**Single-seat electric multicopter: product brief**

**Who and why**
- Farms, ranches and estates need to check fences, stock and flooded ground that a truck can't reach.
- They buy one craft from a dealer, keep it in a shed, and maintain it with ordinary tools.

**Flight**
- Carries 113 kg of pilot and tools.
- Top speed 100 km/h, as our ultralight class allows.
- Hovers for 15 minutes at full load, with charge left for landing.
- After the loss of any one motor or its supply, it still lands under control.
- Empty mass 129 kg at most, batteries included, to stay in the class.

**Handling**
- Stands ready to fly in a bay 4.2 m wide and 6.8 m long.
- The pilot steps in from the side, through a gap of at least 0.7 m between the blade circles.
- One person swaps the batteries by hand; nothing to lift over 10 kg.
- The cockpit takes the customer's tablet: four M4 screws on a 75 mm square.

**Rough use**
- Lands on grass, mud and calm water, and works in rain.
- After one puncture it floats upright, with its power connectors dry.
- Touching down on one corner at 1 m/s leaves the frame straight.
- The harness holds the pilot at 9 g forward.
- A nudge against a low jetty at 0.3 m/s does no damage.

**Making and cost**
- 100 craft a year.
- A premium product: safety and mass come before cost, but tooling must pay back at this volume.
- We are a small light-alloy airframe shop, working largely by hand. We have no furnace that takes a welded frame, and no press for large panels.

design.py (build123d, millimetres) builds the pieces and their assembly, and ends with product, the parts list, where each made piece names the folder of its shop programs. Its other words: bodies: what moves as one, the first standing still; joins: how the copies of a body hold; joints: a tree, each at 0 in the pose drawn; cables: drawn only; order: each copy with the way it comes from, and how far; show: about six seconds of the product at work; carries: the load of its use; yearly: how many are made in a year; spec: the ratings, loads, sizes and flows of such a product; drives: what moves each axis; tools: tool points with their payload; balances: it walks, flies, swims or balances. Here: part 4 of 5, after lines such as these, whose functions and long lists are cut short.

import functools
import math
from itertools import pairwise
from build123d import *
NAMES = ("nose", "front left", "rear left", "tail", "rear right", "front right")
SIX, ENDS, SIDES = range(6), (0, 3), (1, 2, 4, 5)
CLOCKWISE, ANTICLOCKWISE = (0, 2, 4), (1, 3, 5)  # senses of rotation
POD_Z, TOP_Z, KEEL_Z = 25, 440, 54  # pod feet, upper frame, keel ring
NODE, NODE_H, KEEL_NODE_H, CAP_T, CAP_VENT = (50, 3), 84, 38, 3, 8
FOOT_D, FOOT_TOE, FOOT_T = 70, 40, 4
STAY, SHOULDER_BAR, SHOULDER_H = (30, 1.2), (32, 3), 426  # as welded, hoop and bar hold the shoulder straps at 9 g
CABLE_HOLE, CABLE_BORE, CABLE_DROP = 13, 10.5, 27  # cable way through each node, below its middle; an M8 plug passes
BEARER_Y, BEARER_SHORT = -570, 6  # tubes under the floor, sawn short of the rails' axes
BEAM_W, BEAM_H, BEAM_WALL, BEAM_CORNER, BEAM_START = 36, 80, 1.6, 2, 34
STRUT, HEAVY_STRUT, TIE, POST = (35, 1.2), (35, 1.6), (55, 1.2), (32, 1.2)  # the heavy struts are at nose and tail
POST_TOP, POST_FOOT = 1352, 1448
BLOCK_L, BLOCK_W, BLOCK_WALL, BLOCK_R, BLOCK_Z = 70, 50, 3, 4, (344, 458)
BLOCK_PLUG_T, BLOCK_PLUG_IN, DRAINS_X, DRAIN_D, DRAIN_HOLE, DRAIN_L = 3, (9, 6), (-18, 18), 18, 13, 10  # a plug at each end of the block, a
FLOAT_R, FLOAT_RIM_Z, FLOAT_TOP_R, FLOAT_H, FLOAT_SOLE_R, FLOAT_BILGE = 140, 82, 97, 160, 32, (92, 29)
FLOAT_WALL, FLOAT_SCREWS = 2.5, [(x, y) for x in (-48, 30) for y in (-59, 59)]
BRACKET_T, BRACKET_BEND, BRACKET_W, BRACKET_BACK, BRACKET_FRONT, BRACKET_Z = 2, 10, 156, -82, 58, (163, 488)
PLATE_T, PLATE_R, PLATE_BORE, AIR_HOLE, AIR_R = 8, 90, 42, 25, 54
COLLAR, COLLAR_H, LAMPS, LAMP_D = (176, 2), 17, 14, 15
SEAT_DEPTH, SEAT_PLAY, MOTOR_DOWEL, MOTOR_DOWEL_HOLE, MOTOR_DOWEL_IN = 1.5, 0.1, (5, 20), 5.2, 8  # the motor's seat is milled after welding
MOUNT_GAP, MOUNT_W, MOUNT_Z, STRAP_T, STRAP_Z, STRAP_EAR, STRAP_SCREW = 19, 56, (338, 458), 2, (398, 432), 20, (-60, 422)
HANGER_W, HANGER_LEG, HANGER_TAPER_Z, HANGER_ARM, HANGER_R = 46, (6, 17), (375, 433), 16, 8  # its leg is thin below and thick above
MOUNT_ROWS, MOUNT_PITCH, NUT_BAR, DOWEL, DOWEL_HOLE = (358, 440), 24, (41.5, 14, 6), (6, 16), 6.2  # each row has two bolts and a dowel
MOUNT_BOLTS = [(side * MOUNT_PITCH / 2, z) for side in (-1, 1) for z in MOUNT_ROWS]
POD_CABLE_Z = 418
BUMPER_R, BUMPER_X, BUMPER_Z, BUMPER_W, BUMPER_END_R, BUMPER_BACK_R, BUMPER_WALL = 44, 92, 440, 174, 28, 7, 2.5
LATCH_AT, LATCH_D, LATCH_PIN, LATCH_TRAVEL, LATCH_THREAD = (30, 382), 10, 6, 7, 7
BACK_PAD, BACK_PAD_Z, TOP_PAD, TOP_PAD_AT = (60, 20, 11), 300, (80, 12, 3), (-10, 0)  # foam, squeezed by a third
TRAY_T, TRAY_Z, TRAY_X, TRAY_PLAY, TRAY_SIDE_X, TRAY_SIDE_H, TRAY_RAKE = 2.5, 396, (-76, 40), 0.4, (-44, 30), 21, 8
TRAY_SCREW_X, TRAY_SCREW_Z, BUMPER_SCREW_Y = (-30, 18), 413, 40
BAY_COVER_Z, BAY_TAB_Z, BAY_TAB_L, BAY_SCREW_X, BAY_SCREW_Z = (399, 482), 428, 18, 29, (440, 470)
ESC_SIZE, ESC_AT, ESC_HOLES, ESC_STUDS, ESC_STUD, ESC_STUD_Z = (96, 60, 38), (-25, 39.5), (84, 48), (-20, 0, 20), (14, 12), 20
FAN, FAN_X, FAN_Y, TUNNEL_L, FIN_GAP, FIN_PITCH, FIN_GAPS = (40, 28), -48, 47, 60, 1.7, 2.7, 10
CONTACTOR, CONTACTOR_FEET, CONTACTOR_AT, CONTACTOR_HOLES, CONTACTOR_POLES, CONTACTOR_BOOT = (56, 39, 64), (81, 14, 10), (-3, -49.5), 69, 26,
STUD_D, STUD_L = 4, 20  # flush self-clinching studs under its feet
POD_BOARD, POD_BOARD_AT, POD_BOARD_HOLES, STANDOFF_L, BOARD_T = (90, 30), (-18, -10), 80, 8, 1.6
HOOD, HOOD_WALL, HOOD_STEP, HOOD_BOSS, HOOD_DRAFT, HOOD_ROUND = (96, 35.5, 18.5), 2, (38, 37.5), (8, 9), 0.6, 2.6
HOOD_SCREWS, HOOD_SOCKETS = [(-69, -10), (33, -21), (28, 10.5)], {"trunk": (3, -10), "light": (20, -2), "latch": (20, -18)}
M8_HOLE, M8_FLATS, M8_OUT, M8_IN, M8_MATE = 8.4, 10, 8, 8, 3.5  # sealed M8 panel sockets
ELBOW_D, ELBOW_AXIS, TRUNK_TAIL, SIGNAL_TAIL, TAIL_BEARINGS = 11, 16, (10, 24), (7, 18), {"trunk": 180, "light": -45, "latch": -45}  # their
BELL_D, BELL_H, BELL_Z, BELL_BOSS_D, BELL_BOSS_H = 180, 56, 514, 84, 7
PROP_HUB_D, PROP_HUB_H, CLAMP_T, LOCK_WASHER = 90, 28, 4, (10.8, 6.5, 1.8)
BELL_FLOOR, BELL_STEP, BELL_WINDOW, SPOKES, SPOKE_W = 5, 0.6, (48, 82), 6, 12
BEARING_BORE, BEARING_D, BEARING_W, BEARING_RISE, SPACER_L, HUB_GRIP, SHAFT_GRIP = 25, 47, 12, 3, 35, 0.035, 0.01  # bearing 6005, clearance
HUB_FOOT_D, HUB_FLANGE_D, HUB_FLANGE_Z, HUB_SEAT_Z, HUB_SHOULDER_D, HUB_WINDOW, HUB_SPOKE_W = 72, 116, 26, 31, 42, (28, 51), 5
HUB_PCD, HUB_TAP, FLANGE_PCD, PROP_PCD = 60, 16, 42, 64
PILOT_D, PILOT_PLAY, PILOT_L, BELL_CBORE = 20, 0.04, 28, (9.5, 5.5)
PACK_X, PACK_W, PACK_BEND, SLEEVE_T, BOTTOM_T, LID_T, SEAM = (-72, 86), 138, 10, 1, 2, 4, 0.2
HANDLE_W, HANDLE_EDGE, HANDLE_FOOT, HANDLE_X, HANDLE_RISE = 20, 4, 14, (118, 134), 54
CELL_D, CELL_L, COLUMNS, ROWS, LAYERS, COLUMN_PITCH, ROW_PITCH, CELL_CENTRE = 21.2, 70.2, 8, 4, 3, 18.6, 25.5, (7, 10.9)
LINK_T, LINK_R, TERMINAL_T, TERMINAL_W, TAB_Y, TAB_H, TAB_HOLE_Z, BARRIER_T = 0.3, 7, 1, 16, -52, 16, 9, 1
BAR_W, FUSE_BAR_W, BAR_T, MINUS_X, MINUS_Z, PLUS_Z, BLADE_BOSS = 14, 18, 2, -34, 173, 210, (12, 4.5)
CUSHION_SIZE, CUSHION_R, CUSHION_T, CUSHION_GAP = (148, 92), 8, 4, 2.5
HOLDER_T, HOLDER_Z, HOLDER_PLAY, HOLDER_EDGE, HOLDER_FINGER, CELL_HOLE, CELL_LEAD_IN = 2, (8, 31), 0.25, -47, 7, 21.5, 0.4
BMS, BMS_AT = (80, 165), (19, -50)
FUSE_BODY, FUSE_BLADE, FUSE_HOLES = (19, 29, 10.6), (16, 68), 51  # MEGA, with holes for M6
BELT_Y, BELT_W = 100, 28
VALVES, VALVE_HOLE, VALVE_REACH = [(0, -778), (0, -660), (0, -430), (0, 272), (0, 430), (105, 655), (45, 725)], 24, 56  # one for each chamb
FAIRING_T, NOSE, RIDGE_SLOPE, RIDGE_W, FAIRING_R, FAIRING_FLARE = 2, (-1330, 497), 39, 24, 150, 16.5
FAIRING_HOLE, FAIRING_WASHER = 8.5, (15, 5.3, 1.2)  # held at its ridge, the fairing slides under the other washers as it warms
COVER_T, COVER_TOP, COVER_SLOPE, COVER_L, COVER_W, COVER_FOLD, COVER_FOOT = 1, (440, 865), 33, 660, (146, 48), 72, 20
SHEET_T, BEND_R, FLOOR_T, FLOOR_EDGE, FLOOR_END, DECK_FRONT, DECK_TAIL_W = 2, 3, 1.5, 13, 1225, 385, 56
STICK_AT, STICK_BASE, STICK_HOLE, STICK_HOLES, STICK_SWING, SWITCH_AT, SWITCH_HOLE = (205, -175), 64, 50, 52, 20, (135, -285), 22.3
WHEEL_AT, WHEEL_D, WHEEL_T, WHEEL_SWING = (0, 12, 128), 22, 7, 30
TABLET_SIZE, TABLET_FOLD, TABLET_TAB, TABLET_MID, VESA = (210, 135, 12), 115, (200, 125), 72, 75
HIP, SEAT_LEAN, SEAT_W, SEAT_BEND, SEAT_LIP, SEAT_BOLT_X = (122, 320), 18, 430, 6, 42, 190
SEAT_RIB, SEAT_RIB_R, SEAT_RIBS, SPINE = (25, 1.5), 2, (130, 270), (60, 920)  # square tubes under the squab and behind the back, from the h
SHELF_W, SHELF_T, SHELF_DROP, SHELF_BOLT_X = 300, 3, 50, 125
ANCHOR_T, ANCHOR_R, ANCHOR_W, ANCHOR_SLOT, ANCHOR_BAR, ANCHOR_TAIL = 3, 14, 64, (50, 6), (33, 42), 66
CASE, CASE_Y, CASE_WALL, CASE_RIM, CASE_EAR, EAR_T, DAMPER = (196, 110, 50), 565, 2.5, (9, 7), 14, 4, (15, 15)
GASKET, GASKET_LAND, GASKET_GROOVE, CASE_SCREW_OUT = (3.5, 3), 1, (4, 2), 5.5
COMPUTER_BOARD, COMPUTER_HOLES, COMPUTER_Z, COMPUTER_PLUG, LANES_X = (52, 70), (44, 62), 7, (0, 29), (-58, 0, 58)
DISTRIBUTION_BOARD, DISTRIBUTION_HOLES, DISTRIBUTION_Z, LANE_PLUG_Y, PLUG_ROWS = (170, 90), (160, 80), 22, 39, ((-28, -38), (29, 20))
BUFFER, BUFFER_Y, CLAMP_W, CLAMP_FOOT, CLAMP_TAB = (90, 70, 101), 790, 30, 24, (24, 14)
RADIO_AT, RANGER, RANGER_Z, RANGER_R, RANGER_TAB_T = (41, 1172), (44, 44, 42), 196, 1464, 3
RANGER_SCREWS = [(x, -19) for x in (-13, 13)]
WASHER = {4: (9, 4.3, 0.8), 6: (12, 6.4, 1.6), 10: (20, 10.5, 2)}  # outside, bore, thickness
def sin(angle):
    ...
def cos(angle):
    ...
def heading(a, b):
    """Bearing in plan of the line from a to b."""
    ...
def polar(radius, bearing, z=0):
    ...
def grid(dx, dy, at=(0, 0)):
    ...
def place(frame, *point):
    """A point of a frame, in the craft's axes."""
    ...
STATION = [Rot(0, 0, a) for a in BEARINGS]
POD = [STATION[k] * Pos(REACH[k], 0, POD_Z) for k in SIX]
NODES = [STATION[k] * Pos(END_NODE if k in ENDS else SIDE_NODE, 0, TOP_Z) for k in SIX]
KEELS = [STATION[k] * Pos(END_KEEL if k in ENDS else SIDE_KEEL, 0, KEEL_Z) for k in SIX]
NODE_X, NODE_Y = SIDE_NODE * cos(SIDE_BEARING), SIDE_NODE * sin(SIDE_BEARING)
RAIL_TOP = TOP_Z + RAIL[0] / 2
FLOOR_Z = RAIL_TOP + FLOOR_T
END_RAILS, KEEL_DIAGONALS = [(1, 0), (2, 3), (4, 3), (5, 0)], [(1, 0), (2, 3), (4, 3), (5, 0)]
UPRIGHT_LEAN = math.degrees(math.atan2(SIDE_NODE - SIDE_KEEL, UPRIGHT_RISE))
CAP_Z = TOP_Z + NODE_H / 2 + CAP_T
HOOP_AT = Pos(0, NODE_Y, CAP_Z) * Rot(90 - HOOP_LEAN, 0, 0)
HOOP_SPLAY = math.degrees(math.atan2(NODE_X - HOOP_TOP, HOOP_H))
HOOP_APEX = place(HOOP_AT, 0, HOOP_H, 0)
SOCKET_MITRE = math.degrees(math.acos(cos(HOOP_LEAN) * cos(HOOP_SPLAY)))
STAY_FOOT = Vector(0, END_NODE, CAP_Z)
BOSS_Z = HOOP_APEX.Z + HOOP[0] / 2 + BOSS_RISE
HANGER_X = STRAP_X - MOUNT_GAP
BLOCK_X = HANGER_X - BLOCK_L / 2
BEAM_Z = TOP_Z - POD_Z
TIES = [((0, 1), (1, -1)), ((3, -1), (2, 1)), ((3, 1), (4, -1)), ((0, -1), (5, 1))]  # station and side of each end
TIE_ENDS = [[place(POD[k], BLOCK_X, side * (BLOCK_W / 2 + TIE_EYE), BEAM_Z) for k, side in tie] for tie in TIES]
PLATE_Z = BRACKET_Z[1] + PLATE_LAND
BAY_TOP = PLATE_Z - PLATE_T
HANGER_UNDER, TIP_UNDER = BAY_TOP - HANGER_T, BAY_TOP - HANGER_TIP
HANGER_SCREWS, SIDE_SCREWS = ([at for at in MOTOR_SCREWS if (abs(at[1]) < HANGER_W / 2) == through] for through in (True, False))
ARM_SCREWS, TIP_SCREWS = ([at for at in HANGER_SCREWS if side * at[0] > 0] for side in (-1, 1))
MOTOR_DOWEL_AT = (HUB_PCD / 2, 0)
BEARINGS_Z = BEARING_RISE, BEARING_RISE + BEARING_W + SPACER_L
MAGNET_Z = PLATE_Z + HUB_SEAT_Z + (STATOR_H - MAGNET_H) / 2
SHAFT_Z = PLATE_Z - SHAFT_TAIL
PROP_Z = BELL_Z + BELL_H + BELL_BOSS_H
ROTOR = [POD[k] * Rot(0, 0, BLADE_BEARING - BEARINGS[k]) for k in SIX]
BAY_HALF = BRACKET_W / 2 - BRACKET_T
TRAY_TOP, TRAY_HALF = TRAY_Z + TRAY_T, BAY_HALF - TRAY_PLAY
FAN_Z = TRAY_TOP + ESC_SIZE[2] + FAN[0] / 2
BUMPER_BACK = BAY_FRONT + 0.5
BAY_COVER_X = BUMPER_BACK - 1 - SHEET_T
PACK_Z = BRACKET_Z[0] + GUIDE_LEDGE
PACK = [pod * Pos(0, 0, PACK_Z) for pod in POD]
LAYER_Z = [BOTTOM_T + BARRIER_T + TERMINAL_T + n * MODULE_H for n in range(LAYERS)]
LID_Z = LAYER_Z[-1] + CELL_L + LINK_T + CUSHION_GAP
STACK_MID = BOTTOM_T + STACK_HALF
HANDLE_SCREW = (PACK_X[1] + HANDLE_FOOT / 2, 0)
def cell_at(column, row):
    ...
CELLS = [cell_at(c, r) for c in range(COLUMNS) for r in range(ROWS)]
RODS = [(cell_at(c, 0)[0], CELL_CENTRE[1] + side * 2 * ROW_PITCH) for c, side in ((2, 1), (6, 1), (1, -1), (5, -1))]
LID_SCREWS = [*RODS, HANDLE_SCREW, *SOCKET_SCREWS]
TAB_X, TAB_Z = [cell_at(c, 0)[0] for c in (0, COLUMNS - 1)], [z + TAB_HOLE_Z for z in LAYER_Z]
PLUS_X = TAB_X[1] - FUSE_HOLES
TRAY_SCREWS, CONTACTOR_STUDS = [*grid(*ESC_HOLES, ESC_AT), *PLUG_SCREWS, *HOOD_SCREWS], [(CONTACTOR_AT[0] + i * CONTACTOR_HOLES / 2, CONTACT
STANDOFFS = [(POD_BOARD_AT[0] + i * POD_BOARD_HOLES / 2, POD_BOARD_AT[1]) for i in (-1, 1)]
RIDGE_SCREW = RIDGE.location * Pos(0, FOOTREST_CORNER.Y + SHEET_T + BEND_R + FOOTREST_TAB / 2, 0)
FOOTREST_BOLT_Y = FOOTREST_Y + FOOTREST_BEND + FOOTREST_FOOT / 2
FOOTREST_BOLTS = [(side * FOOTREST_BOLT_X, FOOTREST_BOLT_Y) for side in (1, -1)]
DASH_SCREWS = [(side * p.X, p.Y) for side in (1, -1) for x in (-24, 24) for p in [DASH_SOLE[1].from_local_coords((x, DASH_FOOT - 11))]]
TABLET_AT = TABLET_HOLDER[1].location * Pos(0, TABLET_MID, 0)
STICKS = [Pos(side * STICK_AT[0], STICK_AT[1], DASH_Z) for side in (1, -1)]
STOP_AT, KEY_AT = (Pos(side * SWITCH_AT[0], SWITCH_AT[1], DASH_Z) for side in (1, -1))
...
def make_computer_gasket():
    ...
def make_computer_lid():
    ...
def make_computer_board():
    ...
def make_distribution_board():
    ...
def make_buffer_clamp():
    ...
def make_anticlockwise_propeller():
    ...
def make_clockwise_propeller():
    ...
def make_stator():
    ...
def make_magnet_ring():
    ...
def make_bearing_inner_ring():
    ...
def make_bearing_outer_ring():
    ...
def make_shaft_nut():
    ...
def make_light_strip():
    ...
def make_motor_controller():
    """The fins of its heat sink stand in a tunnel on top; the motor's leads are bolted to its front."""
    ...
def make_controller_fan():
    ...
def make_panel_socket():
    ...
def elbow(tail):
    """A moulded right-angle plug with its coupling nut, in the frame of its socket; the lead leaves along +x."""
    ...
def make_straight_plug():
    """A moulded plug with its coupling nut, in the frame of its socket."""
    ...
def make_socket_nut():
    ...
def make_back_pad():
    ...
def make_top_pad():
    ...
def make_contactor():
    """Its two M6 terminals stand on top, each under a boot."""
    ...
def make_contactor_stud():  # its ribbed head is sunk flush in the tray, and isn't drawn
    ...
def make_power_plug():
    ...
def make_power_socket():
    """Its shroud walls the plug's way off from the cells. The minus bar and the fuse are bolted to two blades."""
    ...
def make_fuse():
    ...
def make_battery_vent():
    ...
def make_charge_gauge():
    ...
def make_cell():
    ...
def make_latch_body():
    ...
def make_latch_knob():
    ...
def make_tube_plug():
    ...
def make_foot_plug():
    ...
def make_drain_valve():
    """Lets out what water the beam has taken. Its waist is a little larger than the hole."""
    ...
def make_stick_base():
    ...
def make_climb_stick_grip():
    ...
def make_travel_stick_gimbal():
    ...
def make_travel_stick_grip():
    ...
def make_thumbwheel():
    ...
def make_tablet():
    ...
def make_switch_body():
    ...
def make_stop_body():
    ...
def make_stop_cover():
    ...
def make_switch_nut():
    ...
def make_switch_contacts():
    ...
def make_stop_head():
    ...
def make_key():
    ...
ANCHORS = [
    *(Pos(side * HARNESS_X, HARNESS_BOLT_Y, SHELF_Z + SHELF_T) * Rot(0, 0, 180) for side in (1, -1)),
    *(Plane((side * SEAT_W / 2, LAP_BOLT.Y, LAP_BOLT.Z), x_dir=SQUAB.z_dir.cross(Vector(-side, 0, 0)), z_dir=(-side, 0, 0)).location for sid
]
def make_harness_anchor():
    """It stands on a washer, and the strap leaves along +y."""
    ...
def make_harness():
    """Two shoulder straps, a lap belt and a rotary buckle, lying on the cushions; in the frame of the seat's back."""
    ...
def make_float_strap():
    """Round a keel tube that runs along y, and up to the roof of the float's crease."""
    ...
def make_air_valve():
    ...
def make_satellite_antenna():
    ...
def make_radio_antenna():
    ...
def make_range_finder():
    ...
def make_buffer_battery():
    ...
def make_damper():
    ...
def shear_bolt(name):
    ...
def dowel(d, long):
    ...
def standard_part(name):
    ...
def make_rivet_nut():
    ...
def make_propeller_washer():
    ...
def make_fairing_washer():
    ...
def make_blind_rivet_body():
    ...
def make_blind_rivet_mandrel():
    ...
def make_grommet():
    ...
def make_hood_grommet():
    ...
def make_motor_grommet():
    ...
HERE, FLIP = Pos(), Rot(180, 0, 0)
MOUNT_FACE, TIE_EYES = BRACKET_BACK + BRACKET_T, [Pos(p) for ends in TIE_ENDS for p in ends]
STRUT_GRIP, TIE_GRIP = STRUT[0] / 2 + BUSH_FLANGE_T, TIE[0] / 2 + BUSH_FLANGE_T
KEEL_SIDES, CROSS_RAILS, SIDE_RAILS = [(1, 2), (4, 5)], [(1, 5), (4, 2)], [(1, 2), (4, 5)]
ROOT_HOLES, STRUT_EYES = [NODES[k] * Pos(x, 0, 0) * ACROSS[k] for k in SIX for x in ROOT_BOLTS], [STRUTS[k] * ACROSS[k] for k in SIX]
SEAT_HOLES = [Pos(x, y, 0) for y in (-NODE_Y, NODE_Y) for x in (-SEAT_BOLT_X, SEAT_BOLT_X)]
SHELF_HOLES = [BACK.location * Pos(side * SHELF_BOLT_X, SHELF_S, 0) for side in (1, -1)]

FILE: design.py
COVER_FIXINGS = [RIDGE_SCREW, *FAIRING_FIXINGS, *LEG_FIXINGS, *SKIRT_FIXINGS]
COLUMN_AT = [Vector(cell_at(c, (ROWS - 1) / 2)) for c in range(COLUMNS)]


def facing(point, way):
    return Plane(point, z_dir=way).location


def each(frames, *places):
    return [frame * at for frame in frames for at in places]


def level(points, z):
    return [Pos(x, y, z) for x, y in points]


def bolt_circle(pcd, z, start):
    return [Pos(polar(pcd / 2, start + n * 360 / SPOKES, z)) for n in range(SPOKES)]


def between(frames, pairs):
    return [along(frames[a].position, frames[b].position) for a, b in pairs]


def socket_at(side):
    way = Plane(HOOP_AT).from_local_coords((-side * sin(HOOP_SPLAY), cos(HOOP_SPLAY))) - HOOP_AT.position
    return Pos(side * NODE_X, NODE_Y, CAP_Z) * Rot(0, 0, heading(Vector(), way)) * Rot(0, SOCKET_MITRE, 0)


def latch_at(pod):
    return pod * Plane.XZ.offset(BRACKET_W / 2).location * Pos(*LATCH_AT)


def in_bars(x, z, y=TAB_Y):
    """A frame in a battery's bay, facing away from the cells."""
    return Plane.XZ.offset(-y).location * Pos(x, z)


TABS = [(x, z) for z in TAB_Z for x in TAB_X]
FUSE_SEATS = [in_bars(x, PLUS_Z, TAB_Y - 2 * BAR_T) for x in (PLUS_X, TAB_X[1])]
BLOCK_INSIDE = BLOCK_X + BLOCK_L / 2 - BLOCK_WALL
HOOD_PORTS = {name: Pos(x, y, TRAY_TOP + HOOD_STEP[1]) for name, (x, y) in HOOD_SOCKETS.items()}
HOOD_PLUGS = {name: at * Rot(0, 0, TAIL_BEARINGS[name]) for name, at in HOOD_PORTS.items()}
TRUNK_PORTS = [*each(POD, HOOD_PORTS["trunk"]), *(CASE_AT * PORTS[name] for name in NAMES)]
SIGNAL_PORTS = [*each(POD, HOOD_PORTS["light"], HOOD_PORTS["latch"]), *(CASE_AT * at for name, at in PORTS.items() if name not in (*NAMES, "vent"))]
ANCHOR_BACKS = [at * Pos(0, 0, -t) * FLIP for at, t in zip(ANCHORS, (SHELF_T, SHELF_T, SHEET_T, SHEET_T))]
LATCHES = [latch_at(pod) for pod in POD]
MOUNT_SEATS = [facing((HANGER_X + HANGER_LEG[MOUNT_ROWS.index(z)], y, z), (1, 0, 0)) for y, z in MOUNT_BOLTS]
ARM_SEATS, TIP_SEATS, SIDE_SEATS = (each(level(screws, z), FLIP) for screws, z in ((ARM_SCREWS, HANGER_UNDER), (TIP_SCREWS, TIP_UNDER), (SIDE_SCREWS, BAY_TOP)))
ON_WASHER = Pos(0, 0, WASHER[6][2])
PLACES = {
    # Cage
    "Foot plate": each(KEELS, Pos(0, 0, -KEEL_NODE_H / 2 - FOOT_T)),
    "Keel sleeve": KEELS,
    "Keel tube": between(KEELS, KEEL_SIDES),
    "Keel diagonal": [at * Rot(180 * (n % 2), 0, 0) for n, at in enumerate(between(KEELS, KEEL_DIAGONALS))],
    "Keel cross tube": between(KEELS, CROSS_RAILS),
    "Strut lug": each(KEELS, Rot(90, 0, 0)),
    "Node cap": [*each(KEELS, Pos(0, 0, KEEL_NODE_H / 2)), *each(NODES, Pos(0, 0, -NODE_H / 2 - CAP_T)), *each(NODES, Pos(0, 0, NODE_H / 2))],
    "Upright": [KEELS[k] * Pos(0, 0, KEEL_NODE_H / 2 + CAP_T) * Rot(0, UPRIGHT_LEAN, 0) for k in SIDES],
    "Node sleeve": NODES,
    "End rail": [at * Rot(180 * (n % 2), 0, 0) for n, at in enumerate(between(NODES, END_RAILS))],
    "Cross rail": between(NODES, CROSS_RAILS),
    "Side rail": between(NODES, SIDE_RAILS),
    "Floor bearer": [Pos(0, BEARER_Y, TOP_Z)],
    "Footrest bearer": [Pos(0, FOOTREST_BOLT_Y, TOP_Z)],
    "Rail boss": each([*SEAT_HOLES, *level(FOOTREST_BOLTS, 0)], Pos(0, 0, RAIL_TOP)),
    "Root spigot": NODES,
    "Hoop socket": [socket_at(side) for side in (1, -1)],
    "Roll hoop": [HOOP_AT],
    "Shoulder bar": [HOOP_AT * Pos(0, SHOULDER_H, 0) * Rot(-90, 0, 0)],
    "Hoop stay": [Plane(STAY_FOOT, x_dir=HOOP_APEX - STAY_FOOT, z_dir=(-1, 0, 0)).location],
    "Antenna boss": [Pos(0, HOOP_APEX.Y, BOSS_Z)],
    "Harness shelf": [HERE],
    # Outriggers
    "Side beam": [NODES[k] * Pos(BEAM_START, 0, 0) for k in SIDES],
    "End boom": [NODES[k] * Pos(BEAM_START, 0, 0) for k in ENDS],
    "Side strut": [STRUTS[k] for k in SIDES],
    "End strut": [STRUTS[k] for k in ENDS],
    "End post": [STATION[k] * Pos(POST_TOP, 0, TOP_Z - BEAM_H / 2) * Rot(0, 90 - POST_LEAN, 0) for k in ENDS],
    "Tip block": each(POD, Pos(BLOCK_X, 0, 0)),
    "Tube plug": each(POD, Pos(BLOCK_X, 0, BLOCK_Z[1])),
    "Foot plug": each(POD, Pos(BLOCK_X, 0, BLOCK_Z[0]) * FLIP),
    "Drain valve": each(POD, *(Pos(BLOCK_X + x, 0, BLOCK_Z[0] - BLOCK_PLUG_T) * FLIP for x in DRAINS_X)),
    "Tie lug": [POD[k] * Pos(BLOCK_X, side * BLOCK_W / 2, BEAM_Z) * Rot(0, 0, 90 - 90 * side) for tie in TIES for k, side in tie],
    "Tie": [along(*ends) for ends in TIE_ENDS],
    "Ranger bracket": [RANGER_AT],
    "Strut bush": each(each(STRUT_EYES, HERE, FLIP), Pos(0, 0, STRUT[0] / 2)),
    "Strut bolt": each(STRUT_EYES, Pos(0, 0, STRUT_GRIP)),
    "Strut nut": each(STRUT_EYES, FLIP * Pos(0, 0, STRUT_GRIP)),
    "Tie bush": each(each(TIE_EYES, HERE, FLIP), Pos(0, 0, TIE[0] / 2)),
    "Tie bolt": each(TIE_EYES, Pos(0, 0, TIE_GRIP)),
    "Tie nut": each(TIE_EYES, FLIP * Pos(0, 0, TIE_GRIP)),
    "Root washer": each(each(ROOT_HOLES, HERE, FLIP), Pos(0, 0, BEAM_W / 2)),
    "Root bolt": each(ROOT_HOLES, Pos(0, 0, BEAM_W / 2 + WASHER[6][2])),
    "Root nut": each(ROOT_HOLES, FLIP * Pos(0, 0, BEAM_W / 2 + WASHER[6][2])),
    # Pods
    "Pod bracket": POD,
    "Base plate": each(POD, Pos(0, 0, BRACKET_Z[0] - BRACKET_T)),
    "Motor plate": each(POD, Pos(0, 0, BAY_TOP)),
    "Light collar": each(POD, Pos(0, 0, PLATE_Z)),
    "Light strip": each(POD, Pos(0, 0, PLATE_Z + COLLAR_H / 2)),
    "Pod float": POD,
    "Float rivet nut": each(POD, *level(FLOAT_SCREWS, FLOAT_H)),
    "Battery guide": each(each(POD, Pos(GUIDE_MID, 0, BRACKET_Z[0])), HERE, Rot(0, 0, 180)),
    "Float screw": each(POD, *level(FLOAT_SCREWS, PACK_Z)),
    "Mount strap": POD,
    "Strap nut": each(POD, *(facing((STRAP_SCREW[0], side * BAY_HALF, STRAP_SCREW[1]), (0, -side, 0)) for side in (1, -1))),
    "Strap screw": each(POD, *(facing((STRAP_SCREW[0], side * (BRACKET_W / 2 + STRAP_T), STRAP_SCREW[1]), (0, side, 0)) for side in (1, -1))),
    "Pod hanger": POD,
    "Mount washer": each(POD, *MOUNT_SEATS),
    "Mount bolt": each(each(POD, *MOUNT_SEATS[1::2]), ON_WASHER),
    "Short mount bolt": each(each(POD, *MOUNT_SEATS[::2]), ON_WASHER),
    "Nut bar": each(POD, *(Plane.YZ.offset(BLOCK_INSIDE - NUT_BAR[2]).location * Pos(0, z) for z in MOUNT_ROWS)),
    "Mount dowel": each(POD, *(facing((BLOCK_INSIDE - NUT_BAR[2], 0, z), (1, 0, 0)) for z in MOUNT_ROWS)),
    "Node grommet": each(NODES, *(facing((side * NODE[0] / 2, 0, -CABLE_DROP), (side, 0, 0)) for side in (1, -1))),
    "Block grommet": each(POD, *(facing((BLOCK_X + side * (BLOCK_L / 2 - BLOCK_WALL), 0, POD_CABLE_Z), (-side, 0, 0)) for side in (1, -1))),
    "Pod grommet": each(POD, facing((MOUNT_FACE, 0, POD_CABLE_Z), (1, 0, 0))),
    "Motor grommet": each(POD, *(Pos(polar(AIR_R, bearing, PLATE_Z)) for bearing in (60, -60))),
    "Back pad": each(POD, Plane.YZ.offset(MOUNT_FACE).location * Pos(0, BACK_PAD_Z)),
    "Latch body": LATCHES,
    "Latch knob": LATCHES,
    "Latch nut": each(LATCHES, Pos(0, 0, -BRACKET_T) * FLIP),
    "Electronics tray": POD,
    "Tray nut": each(POD, *(facing((x, side * (TRAY_HALF - TRAY_T), TRAY_SCREW_Z), (0, -side, 0)) for side in (1, -1) for x in TRAY_SCREW_X)),
    "Tray screw": each(POD, *(facing((x, side * BRACKET_W / 2, TRAY_SCREW_Z), (0, side, 0)) for side in (1, -1) for x in TRAY_SCREW_X)),
    "Top pad": each(POD, Pos(*TOP_PAD_AT, TRAY_Z)),
    "Bay cover": POD,
    "Cover nut": each(POD, *(facing((BAY_SCREW_X, side * (TRAY_HALF - SHEET_T), z), (0, -side, 0)) for side in (1, -1) for z in BAY_SCREW_Z)),
    "Cover screw": each(POD, *(facing((BAY_SCREW_X, side * BRACKET_W / 2, z), (0, side, 0)) for side in (1, -1) for z in BAY_SCREW_Z)),
    "Bumper": each(POD, Pos(BUMPER_X, 0, BUMPER_Z)),
    "Bumper rivet nut": each(POD, *(facing((BUMPER_BACK, side * BUMPER_SCREW_Y, BUMPER_Z), (-1, 0, 0)) for side in (1, -1))),
    "Bumper screw": each(POD, *(facing((BAY_COVER_X, side * BUMPER_SCREW_Y, BUMPER_Z), (-1, 0, 0)) for side in (1, -1))),
    "Motor controller": each(POD, Pos(*ESC_AT, TRAY_TOP)),
    "Controller fan": each(POD, Plane.YZ.offset(FAN_X - FAN[1]).location * Pos(FAN_Y, FAN_Z)),
    "Contactor": each(POD, Pos(*CONTACTOR_AT, TRAY_TOP)),
    "Contactor stud": each(POD, *level(CONTACTOR_STUDS, TRAY_Z)),
    "Contactor washer": each(POD, *level(CONTACTOR_STUDS, TRAY_TOP + CONTACTOR_FEET[2])),
    "Contactor nut": each(POD, *level(CONTACTOR_STUDS, TRAY_TOP + CONTACTOR_FEET[2] + WASHER[STUD_D][2])),
    "Power plug": POD,
    "Unit screw": each(each(POD, *level(TRAY_SCREWS, TRAY_Z)), FLIP),
    "Standoff": each(POD, *level(STANDOFFS, TRAY_Z)),
    "Pod board": each(POD, Pos(*POD_BOARD_AT, TRAY_Z + STANDOFF_L)),
    "Pod board screw": each(POD, *level(STANDOFFS, TRAY_Z + STANDOFF_L + BOARD_T)),
    "Board hood": each(POD, Pos(0, 0, TRAY_TOP)),
    "Hood insert": each(each(POD, *level(HOOD_SCREWS, TRAY_TOP)), FLIP),
    "Hood grommet": each(POD, Pos(0, 0, TRAY_TOP) * HOOD_INLET),
    "Hood nut": each(each(POD, *HOOD_PORTS.values()), Pos(0, 0, -HOOD_WALL) * FLIP),
    "Trunk plug": each(POD, HOOD_PLUGS["trunk"]),
    "Signal plug": each(POD, HOOD_PLUGS["light"], HOOD_PLUGS["latch"]),
    # Motors
    "Stator hub": each(POD, Pos(0, 0, PLATE_Z)),
    "Stator": each(POD, Pos(0, 0, PLATE_Z + HUB_SEAT_Z)),
    "Motor dowel": each(POD, Pos(*MOTOR_DOWEL_AT, PLATE_Z - SEAT_DEPTH + MOTOR_DOWEL_IN) * FLIP),
    "Motor washer": each(POD, *ARM_SEATS, *TIP_SEATS, *SIDE_SEATS),
    "Long hanger screw": each(each(POD, *ARM_SEATS), ON_WASHER),
    "Hanger screw": each(each(POD, *TIP_SEATS), ON_WASHER),
    "Motor screw": each(each(POD, *SIDE_SEATS), ON_WASHER),
    "Bearing outer ring": each(POD, *(Pos(0, 0, PLATE_Z + z) for z in BEARINGS_Z)),
    "Bearing inner ring": each(POD, *(Pos(0, 0, PLATE_Z + z) for z in BEARINGS_Z)),
    "Inner spacer": each(POD, Pos(0, 0, PLATE_Z + BEARING_RISE + BEARING_W)),
    "Rotor shaft": each(ROTOR, Pos(0, 0, SHAFT_Z)),
    "Shaft nut": each(ROTOR, Pos(0, 0, PLATE_Z + BEARING_RISE)),
    "Rotor bell": each(ROTOR, Pos(0, 0, BELL_Z)),
    "Magnet ring": each(ROTOR, Pos(0, 0, MAGNET_Z)),
    "Bell screw": each(ROTOR, *bolt_circle(FLANGE_PCD, PROP_Z - BELL_CBORE[1], 0)),
    "Clockwise propeller": [ROTOR[k] * Pos(0, 0, PROP_Z) for k in CLOCKWISE],
    "Anticlockwise propeller": [ROTOR[k] * Pos(0, 0, PROP_Z) for k in ANTICLOCKWISE],
    "Propeller clamp": each(ROTOR, Pos(0, 0, PROP_Z + PROP_HUB_H)),
    "Propeller washer": each(ROTOR, *bolt_circle(PROP_PCD, PROP_Z + PROP_HUB_H + CLAMP_T, 30)),
    "Propeller bolt": each(ROTOR, *bolt_circle(PROP_PCD, PROP_Z + PROP_HUB_H + CLAMP_T + LOCK_WASHER[2], 30)),
    # Batteries
    "Battery bottom": PACK,
    "Battery sleeve": PACK,
    "Latch cup": each(PACK, CUP_AT),
    "Battery vent": each(PACK, VENT_AT),
    "Battery lid": each(PACK, Pos(0, 0, LID_Z)),
    "Battery handle": each(PACK, Pos(0, 0, STACK_MID)),
    "Handle insert": each(PACK, Pos(*HANDLE_SCREW, LID_Z), Pos(*HANDLE_SCREW, BOTTOM_T) * FLIP),
    "Charge gauge": each(PACK, Plane.YZ.offset(HANDLE_X[1]).location * Pos(0, STACK_MID)),
    "Stack rod": each(PACK, *level(RODS, LID_Z)),
    "Bottom screw": each(PACK, Pos(*HANDLE_SCREW) * FLIP),
    "Lid screw": each(PACK, *level(LID_SCREWS, LID_Z + LID_T)),
    "Cell": each(PACK, *(at for z in LAYER_Z for at in level(CELLS, z))),
    "Cell holder": each(PACK, *(Pos(0, 0, z + rise) for z in LAYER_Z for rise in HOLDER_Z)),
    "Fire barrier": each(PACK, *(Pos(0, 0, z - TERMINAL_T - BARRIER_T) for z in LAYER_Z)),
    "Cell terminal": each(PACK, *(Pos(x, 0, z - TERMINAL_T) for z in LAYER_Z for x in TAB_X)),
    "Series strip": each(PACK, in_bars(TAB_X[1], TAB_Z[0]), in_bars(TAB_X[0], TAB_Z[1])),
    "Series link": each(PACK, *(Pos((a + b) / 2) * (Pos(0, 0, z) * FLIP if c % 2 else Pos(0, 0, z + CELL_L)) for z in LAYER_Z for c, (a, b) in enumerate(pairwise(COLUMN_AT)))),
    "Minus terminal": each(PACK, in_bars(0, 0)),
    "Plus terminal": each(PACK, in_bars(0, 0)),
    "Terminal nut": each(each(PACK, *(in_bars(*at, TAB_Y + TERMINAL_T) for at in TABS), in_bars(MINUS_X, MINUS_Z)), FLIP),
    "Terminal screw": each(PACK, *(in_bars(*at, TAB_Y - BAR_T) for at in TABS), in_bars(MINUS_X, MINUS_Z, TAB_Y - 2 * BAR_T)),
    "Cell cushion": each(PACK, Pos(0, 0, LID_Z - CUSHION_T)),
    "Battery board": each(PACK, Pos(BMS_AT[0], BMS_AT[1] + BOARD_T / 2, LAYER_Z[0] + BMS[1] / 2) * Rot(90, 0, 0)),
    "Power socket": PACK,
    "Fuse": each(PACK, in_bars(PLUS_X + FUSE_HOLES / 2, PLUS_Z, TAB_Y - BAR_T) * Rot(0, 0, 90)),
    "Fuse nut": each(PACK, in_bars(TAB_X[1], PLUS_Z) * FLIP),
    "Fuse washer": each(PACK, *FUSE_SEATS),
    "Fuse screw": each(each(PACK, *FUSE_SEATS), ON_WASHER),
    # Belly float
    **{name: [HERE] for name in (*GORES, "Seam tape", *WALL_TAPES.values())},
    **{name: [Plane.XZ.offset(-y).location] for name, y in FLOAT_WALLS_Y.items()},
    "Air valve": level(VALVES, FLOAT_TOP),
    "Float pad": [Pos(0, y, FLOAT_TOP) for y in FLOAT_PADS_Y],
    "Float strap": [Pos(KEELS[k].position.X, BELT_Y, KEEL_Z) for k, _ in KEEL_SIDES],
    # Cockpit
    "Floor plate": [Pos(0, 0, RAIL_TOP)],
    "Rear deck": [Pos(0, 0, RAIL_TOP)],
    "Blind rivet body": [Pos(p.X, p.Y, FLOOR_Z) for p in RIVETS],
    "Blind rivet mandrel": [Pos(p.X, p.Y, FLOOR_Z) for p in RIVETS],
    "Floor nut": each(level(DASH_SCREWS, RAIL_TOP), FLIP),
    "Floor screw": level(DASH_SCREWS, FLOOR_Z + SHEET_T),
    "Deck nut": each(level(COVER_HOLES + BUFFER_SCREWS, RAIL_TOP), FLIP),

    "Deck screw": [*level(COVER_HOLES, FLOOR_Z + COVER_T), *level(BUFFER_SCREWS, FLOOR_Z + FLOOR_T)],
    "Footrest": [HERE],
    "Footrest bolt": level(FOOTREST_BOLTS, FLOOR_Z + SHEET_T),
    "Dash": [HERE],
    "Fairing": [HERE],
    "Fairing nut": [at * Pos(0, 0, -FAIRING_T - (FLOOR_T if at in SKIRT_FIXINGS else SHEET_T)) * FLIP for at in COVER_FIXINGS],
    "Fairing washer": FAIRING_FIXINGS,
    "Edge washer": [RIDGE_SCREW, *LEG_FIXINGS, *SKIRT_FIXINGS],
    "Fairing screw": each(COVER_FIXINGS, Pos(0, 0, FAIRING_WASHER[2])),
    "Rear cover": [HERE],
    "Seat pan": [HERE],
    "Seat rib": [SQUAB.location * Pos(0, s, -SHEET_T - SEAT_RIB[0] / 2) for s in SEAT_RIBS],
    "Seat spine": [BACK.location * Pos(0, 0, -SHEET_T - SEAT_RIB[0] / 2) * Rot(0, 0, 90)],
    "Left seat cheek": [HERE],
    "Right seat cheek": [HERE],
    "Edge trim": [Pos(side * (SEAT_W + SHEET_T) / 2, 0, 0) for side in (1, -1)],
    "Seat bolt": [at * Pos(0, 0, (FLOOR_Z if at.position.Y < 0 else RAIL_TOP) + SHEET_T) for at in SEAT_HOLES],
    "Shelf screw": SHELF_HOLES,
    "Shelf nut": each(SHELF_HOLES, Pos(0, 0, -SHEET_T - SHELF_T) * FLIP),
    "Back cushion": [BACK.location],
    "Base cushion": [SQUAB.location],
    "Harness": [BACK.location],
    "Harness washer": [*ANCHORS, *ANCHOR_BACKS],
    "Harness anchor": each(ANCHORS, Pos(0, 0, WASHER[10][2])),
    "Harness bolt": each(ANCHORS, Pos(0, 0, WASHER[10][2] + ANCHOR_T)),
    "Harness nut": each(ANCHOR_BACKS, Pos(0, 0, WASHER[10][2])),
    "Climb stick base": STICKS[:1],
    "Climb stick grip": STICKS[:1],
    "Travel stick base": STICKS[1:],
    "Travel stick gimbal": STICKS[1:],
    "Travel stick grip": STICKS[1:],
    "Thumbwheel": [STICKS[1] * Pos(WHEEL_AT)],
    "Stick screw": each(STICKS, *level(grid(STICK_HOLES, STICK_HOLES), 0)),
    "Tablet": [TABLET_AT],
    "Tablet screw": each([TABLET_AT], *level(grid(VESA, VESA), SHEET_T)),
    "Stop body": [STOP_AT],
    "Stop nut": [STOP_AT],
    "Stop contacts": [STOP_AT],
    "Stop head": [STOP_AT],
    "Stop cover": [STOP_AT],
    "Key switch body": [KEY_AT],
    "Key switch nut": [KEY_AT],
    "Key switch contacts": [KEY_AT],
    "Key": [KEY_AT],
    # Avionics
    "Computer case": [CASE_AT],
    "Computer board": [CASE_AT * Pos(x, 0, COMPUTER_Z) for x in LANES_X],
    "Distribution board": [CASE_AT * Pos(0, 0, DISTRIBUTION_Z)],
    "Computer gasket": [CASE_AT * Pos(0, 0, CASE[2] - GASKET_GROOVE[1])],
    "Computer lid": [CASE_AT * Pos(0, 0, CASE[2])],
    "Case insert": each([CASE_AT], *level(LANE_POSTS, COMPUTER_Z), *level(grid(*DISTRIBUTION_HOLES), DISTRIBUTION_Z), *level(CASE_SCREWS, CASE[2])),
    "Case screw": each([CASE_AT], *level(LANE_POSTS, COMPUTER_Z + BOARD_T), *level(grid(*DISTRIBUTION_HOLES), DISTRIBUTION_Z + BOARD_T), *level(CASE_SCREWS, CASE[2] + FLOOR_T)),
    "Trunk socket": TRUNK_PORTS,
    "Signal socket": SIGNAL_PORTS,
    "Case vent": [CASE_AT * PORTS["vent"]],
    "Case trunk plug": TRUNK_PORTS[6:],
    "Case signal plug": SIGNAL_PORTS[12:],
    "Case nut": each(each([CASE_AT], *PORTS.values()), Pos(0, 0, -CASE_WALL) * FLIP),
    "Damper": each([CASE_AT], *level(DAMPERS, -DAMPER[1])),
    "Upper damper screw": each([CASE_AT], *level(DAMPERS, EAR_T)),
    "Lower damper screw": each(each([CASE_AT], *level(DAMPERS, -DAMPER[1] - FLOOR_T)), FLIP),
    "Buffer battery": [Pos(0, BUFFER_Y, FLOOR_Z)],
    "Buffer clamp": [Pos(0, BUFFER_Y, FLOOR_Z)],
    "Radio antenna": [Pos(side * RADIO_AT[0], RADIO_AT[1], FLOOR_Z) for side in (1, -1)],
    "Satellite antenna": [Pos(0, HOOP_APEX.Y, BOSS_Z)],
    "Range finder": [RANGER_AT * Pos(0, RANGER_SCREWS[0][1], 0)],
    "Ranger screw": each([RANGER_AT], *level(RANGER_SCREWS, RANGER_TAB_T)),
}


def placed(name, piece):
    return [at * piece for at in PLACES[name]]


if __name__ == "__main__":
    assembly = Compound(children=[
        *placed("Foot plate", make_foot_plate()),  # Foot plate
        *placed("Keel sleeve", make_keel_sleeve()),  # Keel sleeve
        *placed("Keel tube", make_keel_tube()),  # Keel tube
        *placed("Keel diagonal", make_keel_diagonal()),  # Keel diagonal
        *placed("Keel cross tube", make_keel_cross_tube()),  # Keel cross tube
        *placed("Strut lug", make_strut_lug()),  # Strut lug
        *placed("Node cap", make_node_cap()),  # Node cap
        *placed("Upright", make_upright()),  # Upright
        *placed("Node sleeve", make_node_sleeve()),  # Node sleeve
        *placed("End rail", make_end_rail()),  # End rail
        *placed("Cross rail", make_cross_rail()),  # Cross rail
        *placed("Side rail", make_side_rail()),  # Side rail
        *placed("Floor bearer", make_floor_bearer()),  # Floor bearer
        *placed("Footrest bearer", make_footrest_bearer()),  # Footrest bearer
        *placed("Rail boss", make_rail_boss()),  # Rail boss
        *placed("Root spigot", make_root_spigot()),  # Root spigot
        *placed("Hoop socket", make_hoop_socket()),  # Hoop socket
        *placed("Roll hoop", make_roll_hoop()),  # Roll hoop
        *placed("Shoulder bar", make_shoulder_bar()),  # Shoulder bar
        *placed("Hoop stay", make_hoop_stay()),  # Hoop stay
        *placed("Antenna boss", make_antenna_boss()),  # Antenna boss
        *placed("Harness shelf", make_harness_shelf()),  # Harness shelf
        *placed("Side beam", make_side_beam()),  # Side beam
        *placed("End boom", make_end_boom()),  # End boom
        *placed("Side strut", make_side_strut()),  # Side strut
        *placed("End strut", make_end_strut()),  # End strut
        *placed("End post", make_end_post()),  # End post
        *placed("Tip block", make_tip_block()),  # Tip block
        *placed("Tube plug", make_tube_plug()),  # Tube plug
        *placed("Foot plug", make_foot_plug()),  # Foot plug
        *placed("Drain valve", make_drain_valve()),  # Drain valve
        *placed("Tie lug", make_tie_lug()),  # Tie lug
        *placed("Tie", make_tie()),  # Tie
        *placed("Ranger bracket", make_ranger_bracket()),  # Ranger bracket
        *placed("Strut bush", make_strut_bush()),  # Strut bush
        *placed("Strut bolt", shear_bolt("Strut bolt")),  # Strut bolt
        *placed("Strut nut", standard_part("Strut nut")),  # Strut nut
        *placed("Tie bush", make_tie_bush()),  # Tie bush
        *placed("Tie bolt", shear_bolt("Tie bolt")),  # Tie bolt
        *placed("Tie nut", standard_part("Tie nut")),  # Tie nut
        *placed("Root bolt", shear_bolt("Root bolt")),  # Root bolt
        *placed("Root washer", standard_part("Root washer")),  # Root washer
        *placed("Root nut", standard_part("Root nut")),  # Root nut
        *placed("Pod bracket", make_pod_bracket()),  # Pod bracket
        *placed("Base plate", make_base_plate()),  # Base plate
        *placed("Motor plate", make_motor_plate()),  # Motor plate
        *placed("Light collar", make_light_collar()),  # Light collar
        *placed("Light strip", make_light_strip()),  # Light strip
        *placed("Pod float", make_pod_float()),  # Pod float
        *placed("Float rivet nut", make_rivet_nut()),  # Float rivet nut
        *placed("Battery guide", make_battery_guide()),  # Battery guide
        *placed("Float screw", standard_part("Float screw")),  # Float screw
        *placed("Mount strap", make_mount_strap()),  # Mount strap
        *placed("Strap nut", standard_part("Strap nut")),  # Strap nut
        *placed("Strap screw", standard_part("Strap screw")),  # Strap screw
        *placed("Pod hanger", make_pod_hanger()),  # Pod hanger
        *placed("Mount washer", standard_part("Mount washer")),  # Mount washer
        *placed("Mount bolt", standard_part("Mount bolt")),  # Mount bolt
        *placed("Short mount bolt", standard_part("Short mount bolt")),  # Short mount bolt
        *placed("Nut bar", make_nut_bar()),  # Nut bar
        *placed("Mount dowel", dowel(*DOWEL)),  # Mount dowel
        *placed("Node grommet", make_grommet()),  # Node grommet
        *placed("Block grommet", make_grommet()),  # Block grommet
        *placed("Pod grommet", make_grommet()),  # Pod grommet
        *placed("Motor grommet", make_motor_grommet()),  # Motor grommet
        *placed("Back pad", make_back_pad()),  # Back pad
        *placed("Latch body", make_latch_body()),  # Latch body
        *placed("Latch knob", make_latch_knob()),  # Latch knob
        *placed("Latch nut", standard_part("Latch nut")),  # Latch nut
        *placed("Electronics tray", make_electronics_tray()),  # Electronics tray
        *placed("Tray nut", standard_part("Tray nut")),  # Tray nut
        *placed("Tray screw", standard_part("Tray screw")),  # Tray screw
        *placed("Top pad", make_top_pad()),  # Top pad
        *placed("Bay cover", make_bay_cover()),  # Bay cover
        *placed("Cover nut", standard_part("Cover nut")),  # Cover nut
        *placed("Cover screw", standard_part("Cover screw")),  # Cover screw
        *placed("Bumper", make_bumper()),  # Bumper
        *placed("Bumper rivet nut", make_rivet_nut()),  # Bumper rivet nut
        *placed("Bumper screw", standard_part("Bumper screw")),  # Bumper screw
        *placed("Motor controller", make_motor_controller()),  # Motor controller
        *placed("Controller fan", make_controller_fan()),  # Controller fan
        *placed("Contactor", make_contactor()),  # Contactor
        *placed("Contactor stud", make_contactor_stud()),  # Contactor stud
        *placed("Contactor washer", standard_part("Contactor washer")),  # Contactor washer
        *placed("Contactor nut", standard_part("Contactor nut")),  # Contactor nut
        *placed("Power plug", make_power_plug()),  # Power plug
        *placed("Unit screw", standard_part("Unit screw")),  # Unit screw
        *placed("Standoff", standard_part("Standoff")),  # Standoff
        *placed("Pod board", make_pod_board()),  # Pod board
        *placed("Pod board screw", standard_part("Pod board screw")),  # Pod board screw
        *placed("Board hood", make_board_hood()),  # Board hood
        *placed("Hood insert", standard_part("Hood insert")),  # Hood insert
        *placed("Hood grommet", make_hood_grommet()),  # Hood grommet
        *placed("Hood nut", make_socket_nut()),  # Hood nut
        *placed("Trunk plug", elbow(TRUNK_TAIL)),  # Trunk plug
        *placed("Signal plug", elbow(SIGNAL_TAIL)),  # Signal plug
        *placed("Stator hub", make_stator_hub()),  # Stator hub
        *placed("Stator", make_stator()),  # Stator
        *placed("Motor dowel", dowel(*MOTOR_DOWEL)),  # Motor dowel
        *placed("Motor washer", standard_part("Motor washer")),  # Motor washer
        *placed("Long hanger screw", standard_part("Long hanger screw")),  # Long hanger screw
        *placed("Hanger screw", standard_part("Hanger screw")),  # Hanger screw
        *placed("Motor screw", standard_part("Motor screw")),  # Motor screw
        *placed("Bearing outer ring", make_bearing_outer_ring()),  # Bearing outer ring
        *placed("Bearing inner ring", make_bearing_inner_ring()),  # Bearing inner ring
        *placed("Inner spacer", make_inner_spacer()),  # Inner spacer
        *placed("Rotor shaft", make_rotor_shaft()),  # Rotor shaft
        *placed("Shaft nut", make_shaft_nut()),  # Shaft nut
        *placed("Rotor bell", make_rotor_bell()),  # Rotor bell
        *placed("Magnet ring", make_magnet_ring()),  # Magnet ring
        *placed("Bell screw", standard_part("Bell screw")),  # Bell screw
        *placed("Clockwise propeller", make_clockwise_propeller()),  # Clockwise propeller
        *placed("Anticlockwise propeller", make_anticlockwise_propeller()),  # Anticlockwise propeller
        *placed("Propeller clamp", make_propeller_clamp()),  # Propeller clamp
        *placed("Propeller washer", make_propeller_washer()),  # Propeller washer
        *placed("Propeller bolt", standard_part("Propeller bolt")),  # Propeller bolt
        *placed("Battery bottom", make_battery_bottom()),  # Battery bottom
        *placed("Battery sleeve", make_battery_sleeve()),  # Battery sleeve
        *placed("Latch cup", make_latch_cup()),  # Latch cup
        *placed("Battery vent", make_battery_vent()),  # Battery vent
        *placed("Battery lid", make_battery_lid()),  # Battery lid
        *placed("Battery handle", make_battery_handle()),  # Battery handle
        *placed("Handle insert", standard_part("Handle insert")),  # Handle insert
        *placed("Charge gauge", make_charge_gauge()),  # Charge gauge
        *placed("Stack rod", make_stack_rod()),  # Stack rod
        *placed("Bottom screw", standard_part("Bottom screw")),  # Bottom screw
        *placed("Lid screw", standard_part("Lid screw")),  # Lid screw
        *placed("Cell", make_cell()),  # Cell
        *placed("Cell holder", make_cell_holder()),  # Cell holder
        *placed("Fire barrier", make_fire_barrier()),  # Fire barrier
        *placed("Cell terminal", make_cell_terminal()),  # Cell terminal
        *placed("Series strip", make_series_strip()),  # Series strip
        *placed("Series link", make_series_link()),  # Series link
        *placed("Minus terminal", make_minus_terminal()),  # Minus terminal
        *placed("Plus terminal", make_plus_terminal()),  # Plus terminal
        *placed("Terminal nut", standard_part("Terminal nut")),  # Terminal nut
        *placed("Terminal screw", standard_part("Terminal screw")),  # Terminal screw
        *placed("Cell cushion", make_cell_cushion()),  # Cell cushion
        *placed("Battery board", make_battery_board()),  # Battery board
        *placed("Power socket", make_power_socket()),  # Power socket
        *placed("Fuse", make_fuse()),  # Fuse
        *placed("Fuse nut", standard_part("Fuse nut")),  # Fuse nut
        *placed("Fuse washer", standard_part("Fuse washer")),  # Fuse washer
        *placed("Fuse screw", standard_part("Fuse screw")),  # Fuse screw
        *placed("Float bottom", gore("Float bottom")),  # Float bottom
        *placed("Left bilge gore", gore("Left bilge gore")),  # Left bilge gore
        *placed("Right bilge gore", gore("Right bilge gore")),  # Right bilge gore
        *placed("Left side gore", gore("Left side gore")),  # Left side gore
        *placed("Right side gore", gore("Right side gore")),  # Right side gore
        *placed("Left shoulder gore", gore("Left shoulder gore")),  # Left shoulder gore
        *placed("Right shoulder gore", gore("Right shoulder gore")),  # Right shoulder gore
        *placed("Float top", make_float_top()),  # Float top
        *placed("Seam tape", make_seam_tape()),  # Seam tape
        *placed("Bow bulkhead tape", wall_tape("Bow bulkhead")),  # Bow bulkhead tape
        *placed("Front bulkhead tape", wall_tape("Front bulkhead")),  # Front bulkhead tape
        *placed("Middle bulkhead tape", wall_tape("Middle bulkhead")),  # Middle bulkhead tape
        *placed("Rear bulkhead tape", wall_tape("Rear bulkhead")),  # Rear bulkhead tape
        *placed("Quarter bulkhead tape", wall_tape("Quarter bulkhead")),  # Quarter bulkhead tape
        *placed("Stern bulkhead tape", wall_tape("Stern bulkhead")),  # Stern bulkhead tape
        *placed("Front saddle tie tape", wall_tape("Front saddle tie")),  # Front saddle tie tape
        *placed("Rear saddle tie tape", wall_tape("Rear saddle tie")),  # Rear saddle tie tape
        *placed("Bow bulkhead", bulkhead("Bow bulkhead")),  # Bow bulkhead
        *placed("Front bulkhead", bulkhead("Front bulkhead")),  # Front bulkhead
        *placed("Middle bulkhead", bulkhead("Middle bulkhead")),  # Middle bulkhead
        *placed("Rear bulkhead", bulkhead("Rear bulkhead")),  # Rear bulkhead
        *placed("Quarter bulkhead", bulkhead("Quarter bulkhead")),  # Quarter bulkhead
        *placed("Stern bulkhead", bulkhead("Stern bulkhead")),  # Stern bulkhead
        *placed("Front saddle tie", saddle_tie("Front saddle tie")),  # Front saddle tie
        *placed("Rear saddle tie", saddle_tie("Rear saddle tie")),  # Rear saddle tie
        *placed("Air valve", make_air_valve()),  # Air valve
        *placed("Float pad", make_float_pad()),  # Float pad
        *placed("Float strap", make_float_strap()),  # Float strap
        *placed("Floor plate", make_floor_plate()),  # Floor plate
        *placed("Rear deck", make_rear_deck()),  # Rear deck
        *placed("Blind rivet body", make_blind_rivet_body()),  # Blind rivet body
        *placed("Blind rivet mandrel", make_blind_rivet_mandrel()),  # Blind rivet mandrel
        *placed("Floor nut", standard_part("Floor nut")),  # Floor nut
        *placed("Floor screw", standard_part("Floor screw")),  # Floor screw
        *placed("Deck nut", standard_part("Deck nut")),  # Deck nut
        *placed("Deck screw", standard_part("Deck screw")),  # Deck screw
        *placed("Footrest", make_footrest()),  # Footrest
        *placed("Footrest bolt", standard_part("Footrest bolt")),  # Footrest bolt
        *placed("Dash", make_dash()),  # Dash
        *placed("Fairing", make_fairing()),  # Fairing
        *placed("Fairing nut", standard_part("Fairing nut")),  # Fairing nut
        *placed("Fairing washer", make_fairing_washer()),  # Fairing washer
        *placed("Edge washer", make_fairing_washer()),  # Edge washer
        *placed("Fairing screw", standard_part("Fairing screw")),  # Fairing screw
        *placed("Rear cover", make_rear_cover()),  # Rear cover
        *placed("Seat pan", make_seat_pan()),  # Seat pan
        *placed("Seat rib", make_seat_rib()),  # Seat rib
        *placed("Seat spine", make_seat_spine()),  # Seat spine
        *placed("Left seat cheek", make_left_seat_cheek()),  # Left seat cheek
        *placed("Right seat cheek", make_right_seat_cheek()),  # Right seat cheek
        *placed("Edge trim", make_edge_trim()),  # Edge trim
        *placed("Seat bolt", standard_part("Seat bolt")),  # Seat bolt
        *placed("Shelf screw", standard_part("Shelf screw")),  # Shelf screw
        *placed("Shelf nut", standard_part("Shelf nut")),  # Shelf nut
        *placed("Back cushion", make_back_cushion()),  # Back cushion
        *placed("Base cushion", make_base_cushion()),  # Base cushion
        *placed("Harness", make_harness()),  # Harness
        *placed("Harness anchor", make_harness_anchor()),  # Harness anchor
        *placed("Harness washer", standard_part("Harness washer")),  # Harness washer
        *placed("Harness bolt", standard_part("Harness bolt")),  # Harness bolt
        *placed("Harness nut", standard_part("Harness nut")),  # Harness nut
        *placed("Climb stick base", make_stick_base()),  # Climb stick base
        *placed("Climb stick grip", make_climb_stick_grip()),  # Climb stick grip
        *placed("Travel stick base", make_stick_base()),  # Travel stick base
        *placed("Travel stick gimbal", make_travel_stick_gimbal()),  # Travel stick gimbal
        *placed("Travel stick grip", make_travel_stick_grip()),  # Travel stick grip
        *placed("Thumbwheel", make_thumbwheel()),  # Thumbwheel
        *placed("Stick screw", standard_part("Stick screw")),  # Stick screw
        *placed("Tablet", make_tablet()),  # Tablet
        *placed("Tablet screw", standard_part("Tablet screw")),  # Tablet screw
        *placed("Stop body", make_stop_body()),  # Stop body
        *placed("Stop nut", make_switch_nut()),  # Stop nut
        *placed("Stop contacts", make_switch_contacts()),  # Stop contacts
        *placed("Stop head", make_stop_head()),  # Stop head
        *placed("Stop cover", make_stop_cover()),  # Stop cover
        *placed("Key switch body", make_switch_body()),  # Key switch body
        *placed("Key switch nut", make_switch_nut()),  # Key switch nut
        *placed("Key switch contacts", make_switch_contacts()),  # Key switch contacts
        *placed("Key", make_key()),  # Key
        *placed("Computer case", make_computer_case()),  # Computer case
        *placed("Computer board", make_computer_board()),  # Computer board
        *placed("Distribution board", make_distribution_board()),  # Distribution board
        *placed("Computer gasket", make_computer_gasket()),  # Computer gasket
        *placed("Computer lid", make_computer_lid()),  # Computer lid
        *placed("Case insert", standard_part("Case insert")),  # Case insert
        *placed("Case screw", standard_part("Case screw")),  # Case screw
        *placed("Trunk socket", make_panel_socket()),  # Trunk socket
        *placed("Signal socket", make_panel_socket()),  # Signal socket
        *placed("Case vent", make_panel_socket()),  # Case vent
        *placed("Case trunk plug", make_straight_plug()),  # Case trunk plug
        *placed("Case signal plug", make_straight_plug()),  # Case signal plug
        *placed("Case nut", make_socket_nut()),  # Case nut
        *placed("Damper", make_damper()),  # Damper
        *placed("Upper damper screw", standard_part("Upper damper screw")),  # Upper damper screw
        *placed("Lower damper screw", standard_part("Lower damper screw")),  # Lower damper screw
        *placed("Buffer battery", make_buffer_battery()),  # Buffer battery
        *placed("Buffer clamp", make_buffer_clamp()),  # Buffer clamp
        *placed("Radio antenna", make_radio_antenna()),  # Radio antenna
        *placed("Satellite antenna", make_satellite_antenna()),  # Satellite antenna
        *placed("Range finder", make_range_finder()),  # Range finder
        *placed("Ranger screw", standard_part("Ranger screw")),  # Ranger screw
    ])

# ---------------------------------------------------------------- the product

def copy(name, n=0):
    return f"{name}-{n + 1}"


def copies(*names):
    return [copy(name, n) for name in names for n in range(len(PLACES[name]))]


def of(k, *names):
    """The copies that belong to one of the six stations."""
    return [copy(name, k * len(PLACES[name]) // 6 + n) for name in names for n in range(len(PLACES[name]) // 6)]


def where(label):
    name, n = label.rsplit("-", 1)
    return PLACES[name][int(n) - 1]


def xyz(vector):
    return [round(v, 4) for v in vector]


def way(frame, *direction):
    return place(frame, *direction) - frame.position


def put(labels, source=None, travel=60):
    """Steps that bring copies in, each from its own +z unless a direction is given."""
    steps = {}
    for label in [labels] if isinstance(labels, str) else labels:
        steps.setdefault(tuple(xyz(Vector(source or way(where(label), 0, 0, 1)).normalized())), []).append(label)
    return [{"put": together, "from": list(direction), "travel": travel} for direction, together in steps.items()]


def in_turn(labels, source=None, travel=60):
    return [step for label in labels for step in put(label, source, travel)]


def group(name, first, *steps):
    return [{"group": name, "steps": [{"put": [first] if isinstance(first, str) else first}, *(step for some in steps for step in some)]}]


def made(material, finish, *names):
    return {name: {"folder": name.lower().replace(" ", "_"), "material": material, "finish": finish} for name in names}


def unit(bought, material, finish, grams, threads=(), **more):
    return {"bought": bought, "material": material, "finish": finish, "grams": grams, **({"threads": list(threads)} if threads else {}), **more}


def thread(d, start, end, male=False, pitch=None):
    return {"male": male, "d": d, "pitch": pitch or {3: 0.5, 4: 0.7, 5: 0.8, 6: 1, 8: 1.25}[d], "from": list(start), "to": list(end)}


def tapped(d, points, z, depth):
    return [thread(d, (x, y, z), (x, y, z + depth)) for x, y in points]


ABOVE, BELOW = (0, 0, 1), (0, 0, -1)
ALLOY, SHEET, STEEL, WHITE, BLACK, PLASTIC = "aluminium 6061-T6", "aluminium 5052-H32", "stainless steel 304", "white paint", "black paint", "black plastic"
MOTOR = "frameless outer-rotor brushless motor 175 mm, 36 slots 42 poles, 29 rpm/V, 57 N m, with Hall sensors"
PLUNGER = "short spring-loaded indexing plunger M10 x 1, thread 7 long, pin 6, travel 7, with knob and position sensor"

CLIMB_STICK = "single-axis Hall joystick, two independent 12 V channels with checked serial outputs, spring centred, 20 degrees each way, IP67"
TRAVEL_STICK = "two-axis Hall joystick with thumbwheel grip, two independent 12 V channels with checked serial outputs, spring centred, 20 degrees each way, IP67"
RIVET = "blind rivet 4 x 8, dome, aluminium, grip 3 to 5"
STOP = "latching mushroom stop switch with guard collar and sprung flip cover, for a 22 mm hole, IP65, two NC contacts 10 A"
KEY_SWITCH = "keyed master switch for a 22 mm hole, IP65, off and on, one NO contact 10 A"
CONTROLLER = "potted brushless motor controller, 24S 100 V 300 A, drives either way, CAN, with precharge, isolated 14.4 V 3 A output, booted terminals, and IP68 fan 12 V 6 W on its heat sink"
HEAVY = "120 V 200 A, 300 A for 60 s"
PANEL_THREAD = [thread(8, (0, 0, 0), (0, 0, -M8_IN), True, 0.5)]
SOCKET_THREAD = [*PANEL_THREAD, thread(8, (0, 0, 3), (0, 0, M8_OUT), True, 1)]
COUPLING_NUT = [thread(8, (0, 0, M8_MATE), (0, 0, M8_OUT), False, 1)]
BARREL, RING_NUT = [thread(22, (0, 0, 0), (0, 0, -16), True, 1.5)], [thread(22, (0, 0, -SHEET_T), (0, 0, -SHEET_T - 6), False, 1.5)]
STICK_THREADS = tapped(4, grid(STICK_HOLES, STICK_HOLES), -SHEET_T, -8)

PIECES = {
    **made(ALLOY, WHITE, "Foot plate", "Keel sleeve", "Keel tube", "Keel diagonal", "Keel cross tube", "Strut lug", "Node cap", "Upright", "Node sleeve", "End rail", "Cross rail", "Side rail", "Floor bearer", "Footrest bearer", "Rail boss", "Root spigot"),
    **made(ALLOY, WHITE, "Hoop socket", "Roll hoop", "Shoulder bar", "Hoop stay", "Antenna boss", "Side beam", "End boom", "Side strut", "End strut", "End post", "Tip block", "Tie lug", "Tie", "Motor plate", "Light collar"),
    **made(SHEET, WHITE, "Harness shelf", "Ranger bracket", "Pod bracket", "Base plate"),
    **made(SHEET, BLACK, "Mount strap", "Bay cover", "Battery sleeve", "Battery bottom", "Floor plate", "Rear deck", "Footrest", "Dash", "Rear cover", "Seat pan", "Left seat cheek", "Right seat cheek"),
    **made(SHEET, "aluminium", "Electronics tray", "Computer lid", "Buffer clamp"),
    **made(ALLOY, "aluminium", "Strut bush", "Tie bush"),
    **made(STEEL, "stainless steel", "Nut bar", "Harness anchor"),
    **made(ALLOY, BLACK, "Stator hub", "Rotor bell", "Propeller clamp", "Seat rib", "Seat spine", "Stack rod", "Latch cup"),
    **made("alloy steel 42CrMo4", "zinc steel", "Rotor shaft"),
    **made("aluminium 7075-T6", BLACK, "Pod hanger"),
    **made("aluminium 7075-T6", "aluminium", "Inner spacer"),
    **made("HDPE", PLASTIC, "Pod float", "Bumper"),
    **made("acetal (POM)", PLASTIC, "Battery guide"),
    **made("ABS", PLASTIC, "Battery handle"),
    **made("PC V0", PLASTIC, "Battery lid"),
    **made("PC-ABS V0", PLASTIC, "Cell holder", "Board hood"),
    **made("PA12", PLASTIC, "Computer case"),
    **made("copper", "copper", "Series link", "Cell terminal"),
    **made("copper", "tin", "Series strip", "Minus terminal", "Plus terminal"),  # sleeved between their ends, which isn't drawn
    **made("silicone", "grey rubber", "Fire barrier"),
    **made("foam", "black rubber", "Cell cushion", "Back cushion", "Base cushion", "Float pad", "Computer gasket"),
    **made("fabric", "black rubber", *GORES, *FLOAT_WALLS_Y),
    **made("ASA", PLASTIC, "Fairing"),
    **made("FR4", "green plastic", "Pod board", "Battery board", "Computer board", "Distribution board"),  # varnished against spray after testing, which no step says
    "Clockwise propeller": unit("carbon propeller 1524 mm, two blades, clockwise", "carbon fibre", PLASTIC, 700),
    "Anticlockwise propeller": unit("carbon propeller 1524 mm, two blades, anticlockwise", "carbon fibre", PLASTIC, 700),
    "Propeller washer": unit("wedge-lock washer pair for M6, 10.8 x 1.8", "steel C45", "zinc steel", 0.7),
    "Stator": unit(MOTOR, "electrical steel M270-35A", "copper", 1700),
    "Magnet ring": unit(MOTOR, "mild steel S235", "nickel", 620),
    "Bearing inner ring": {"bought": "BEARING 6005"},
    "Bearing outer ring": {"bought": "BEARING 6005"},
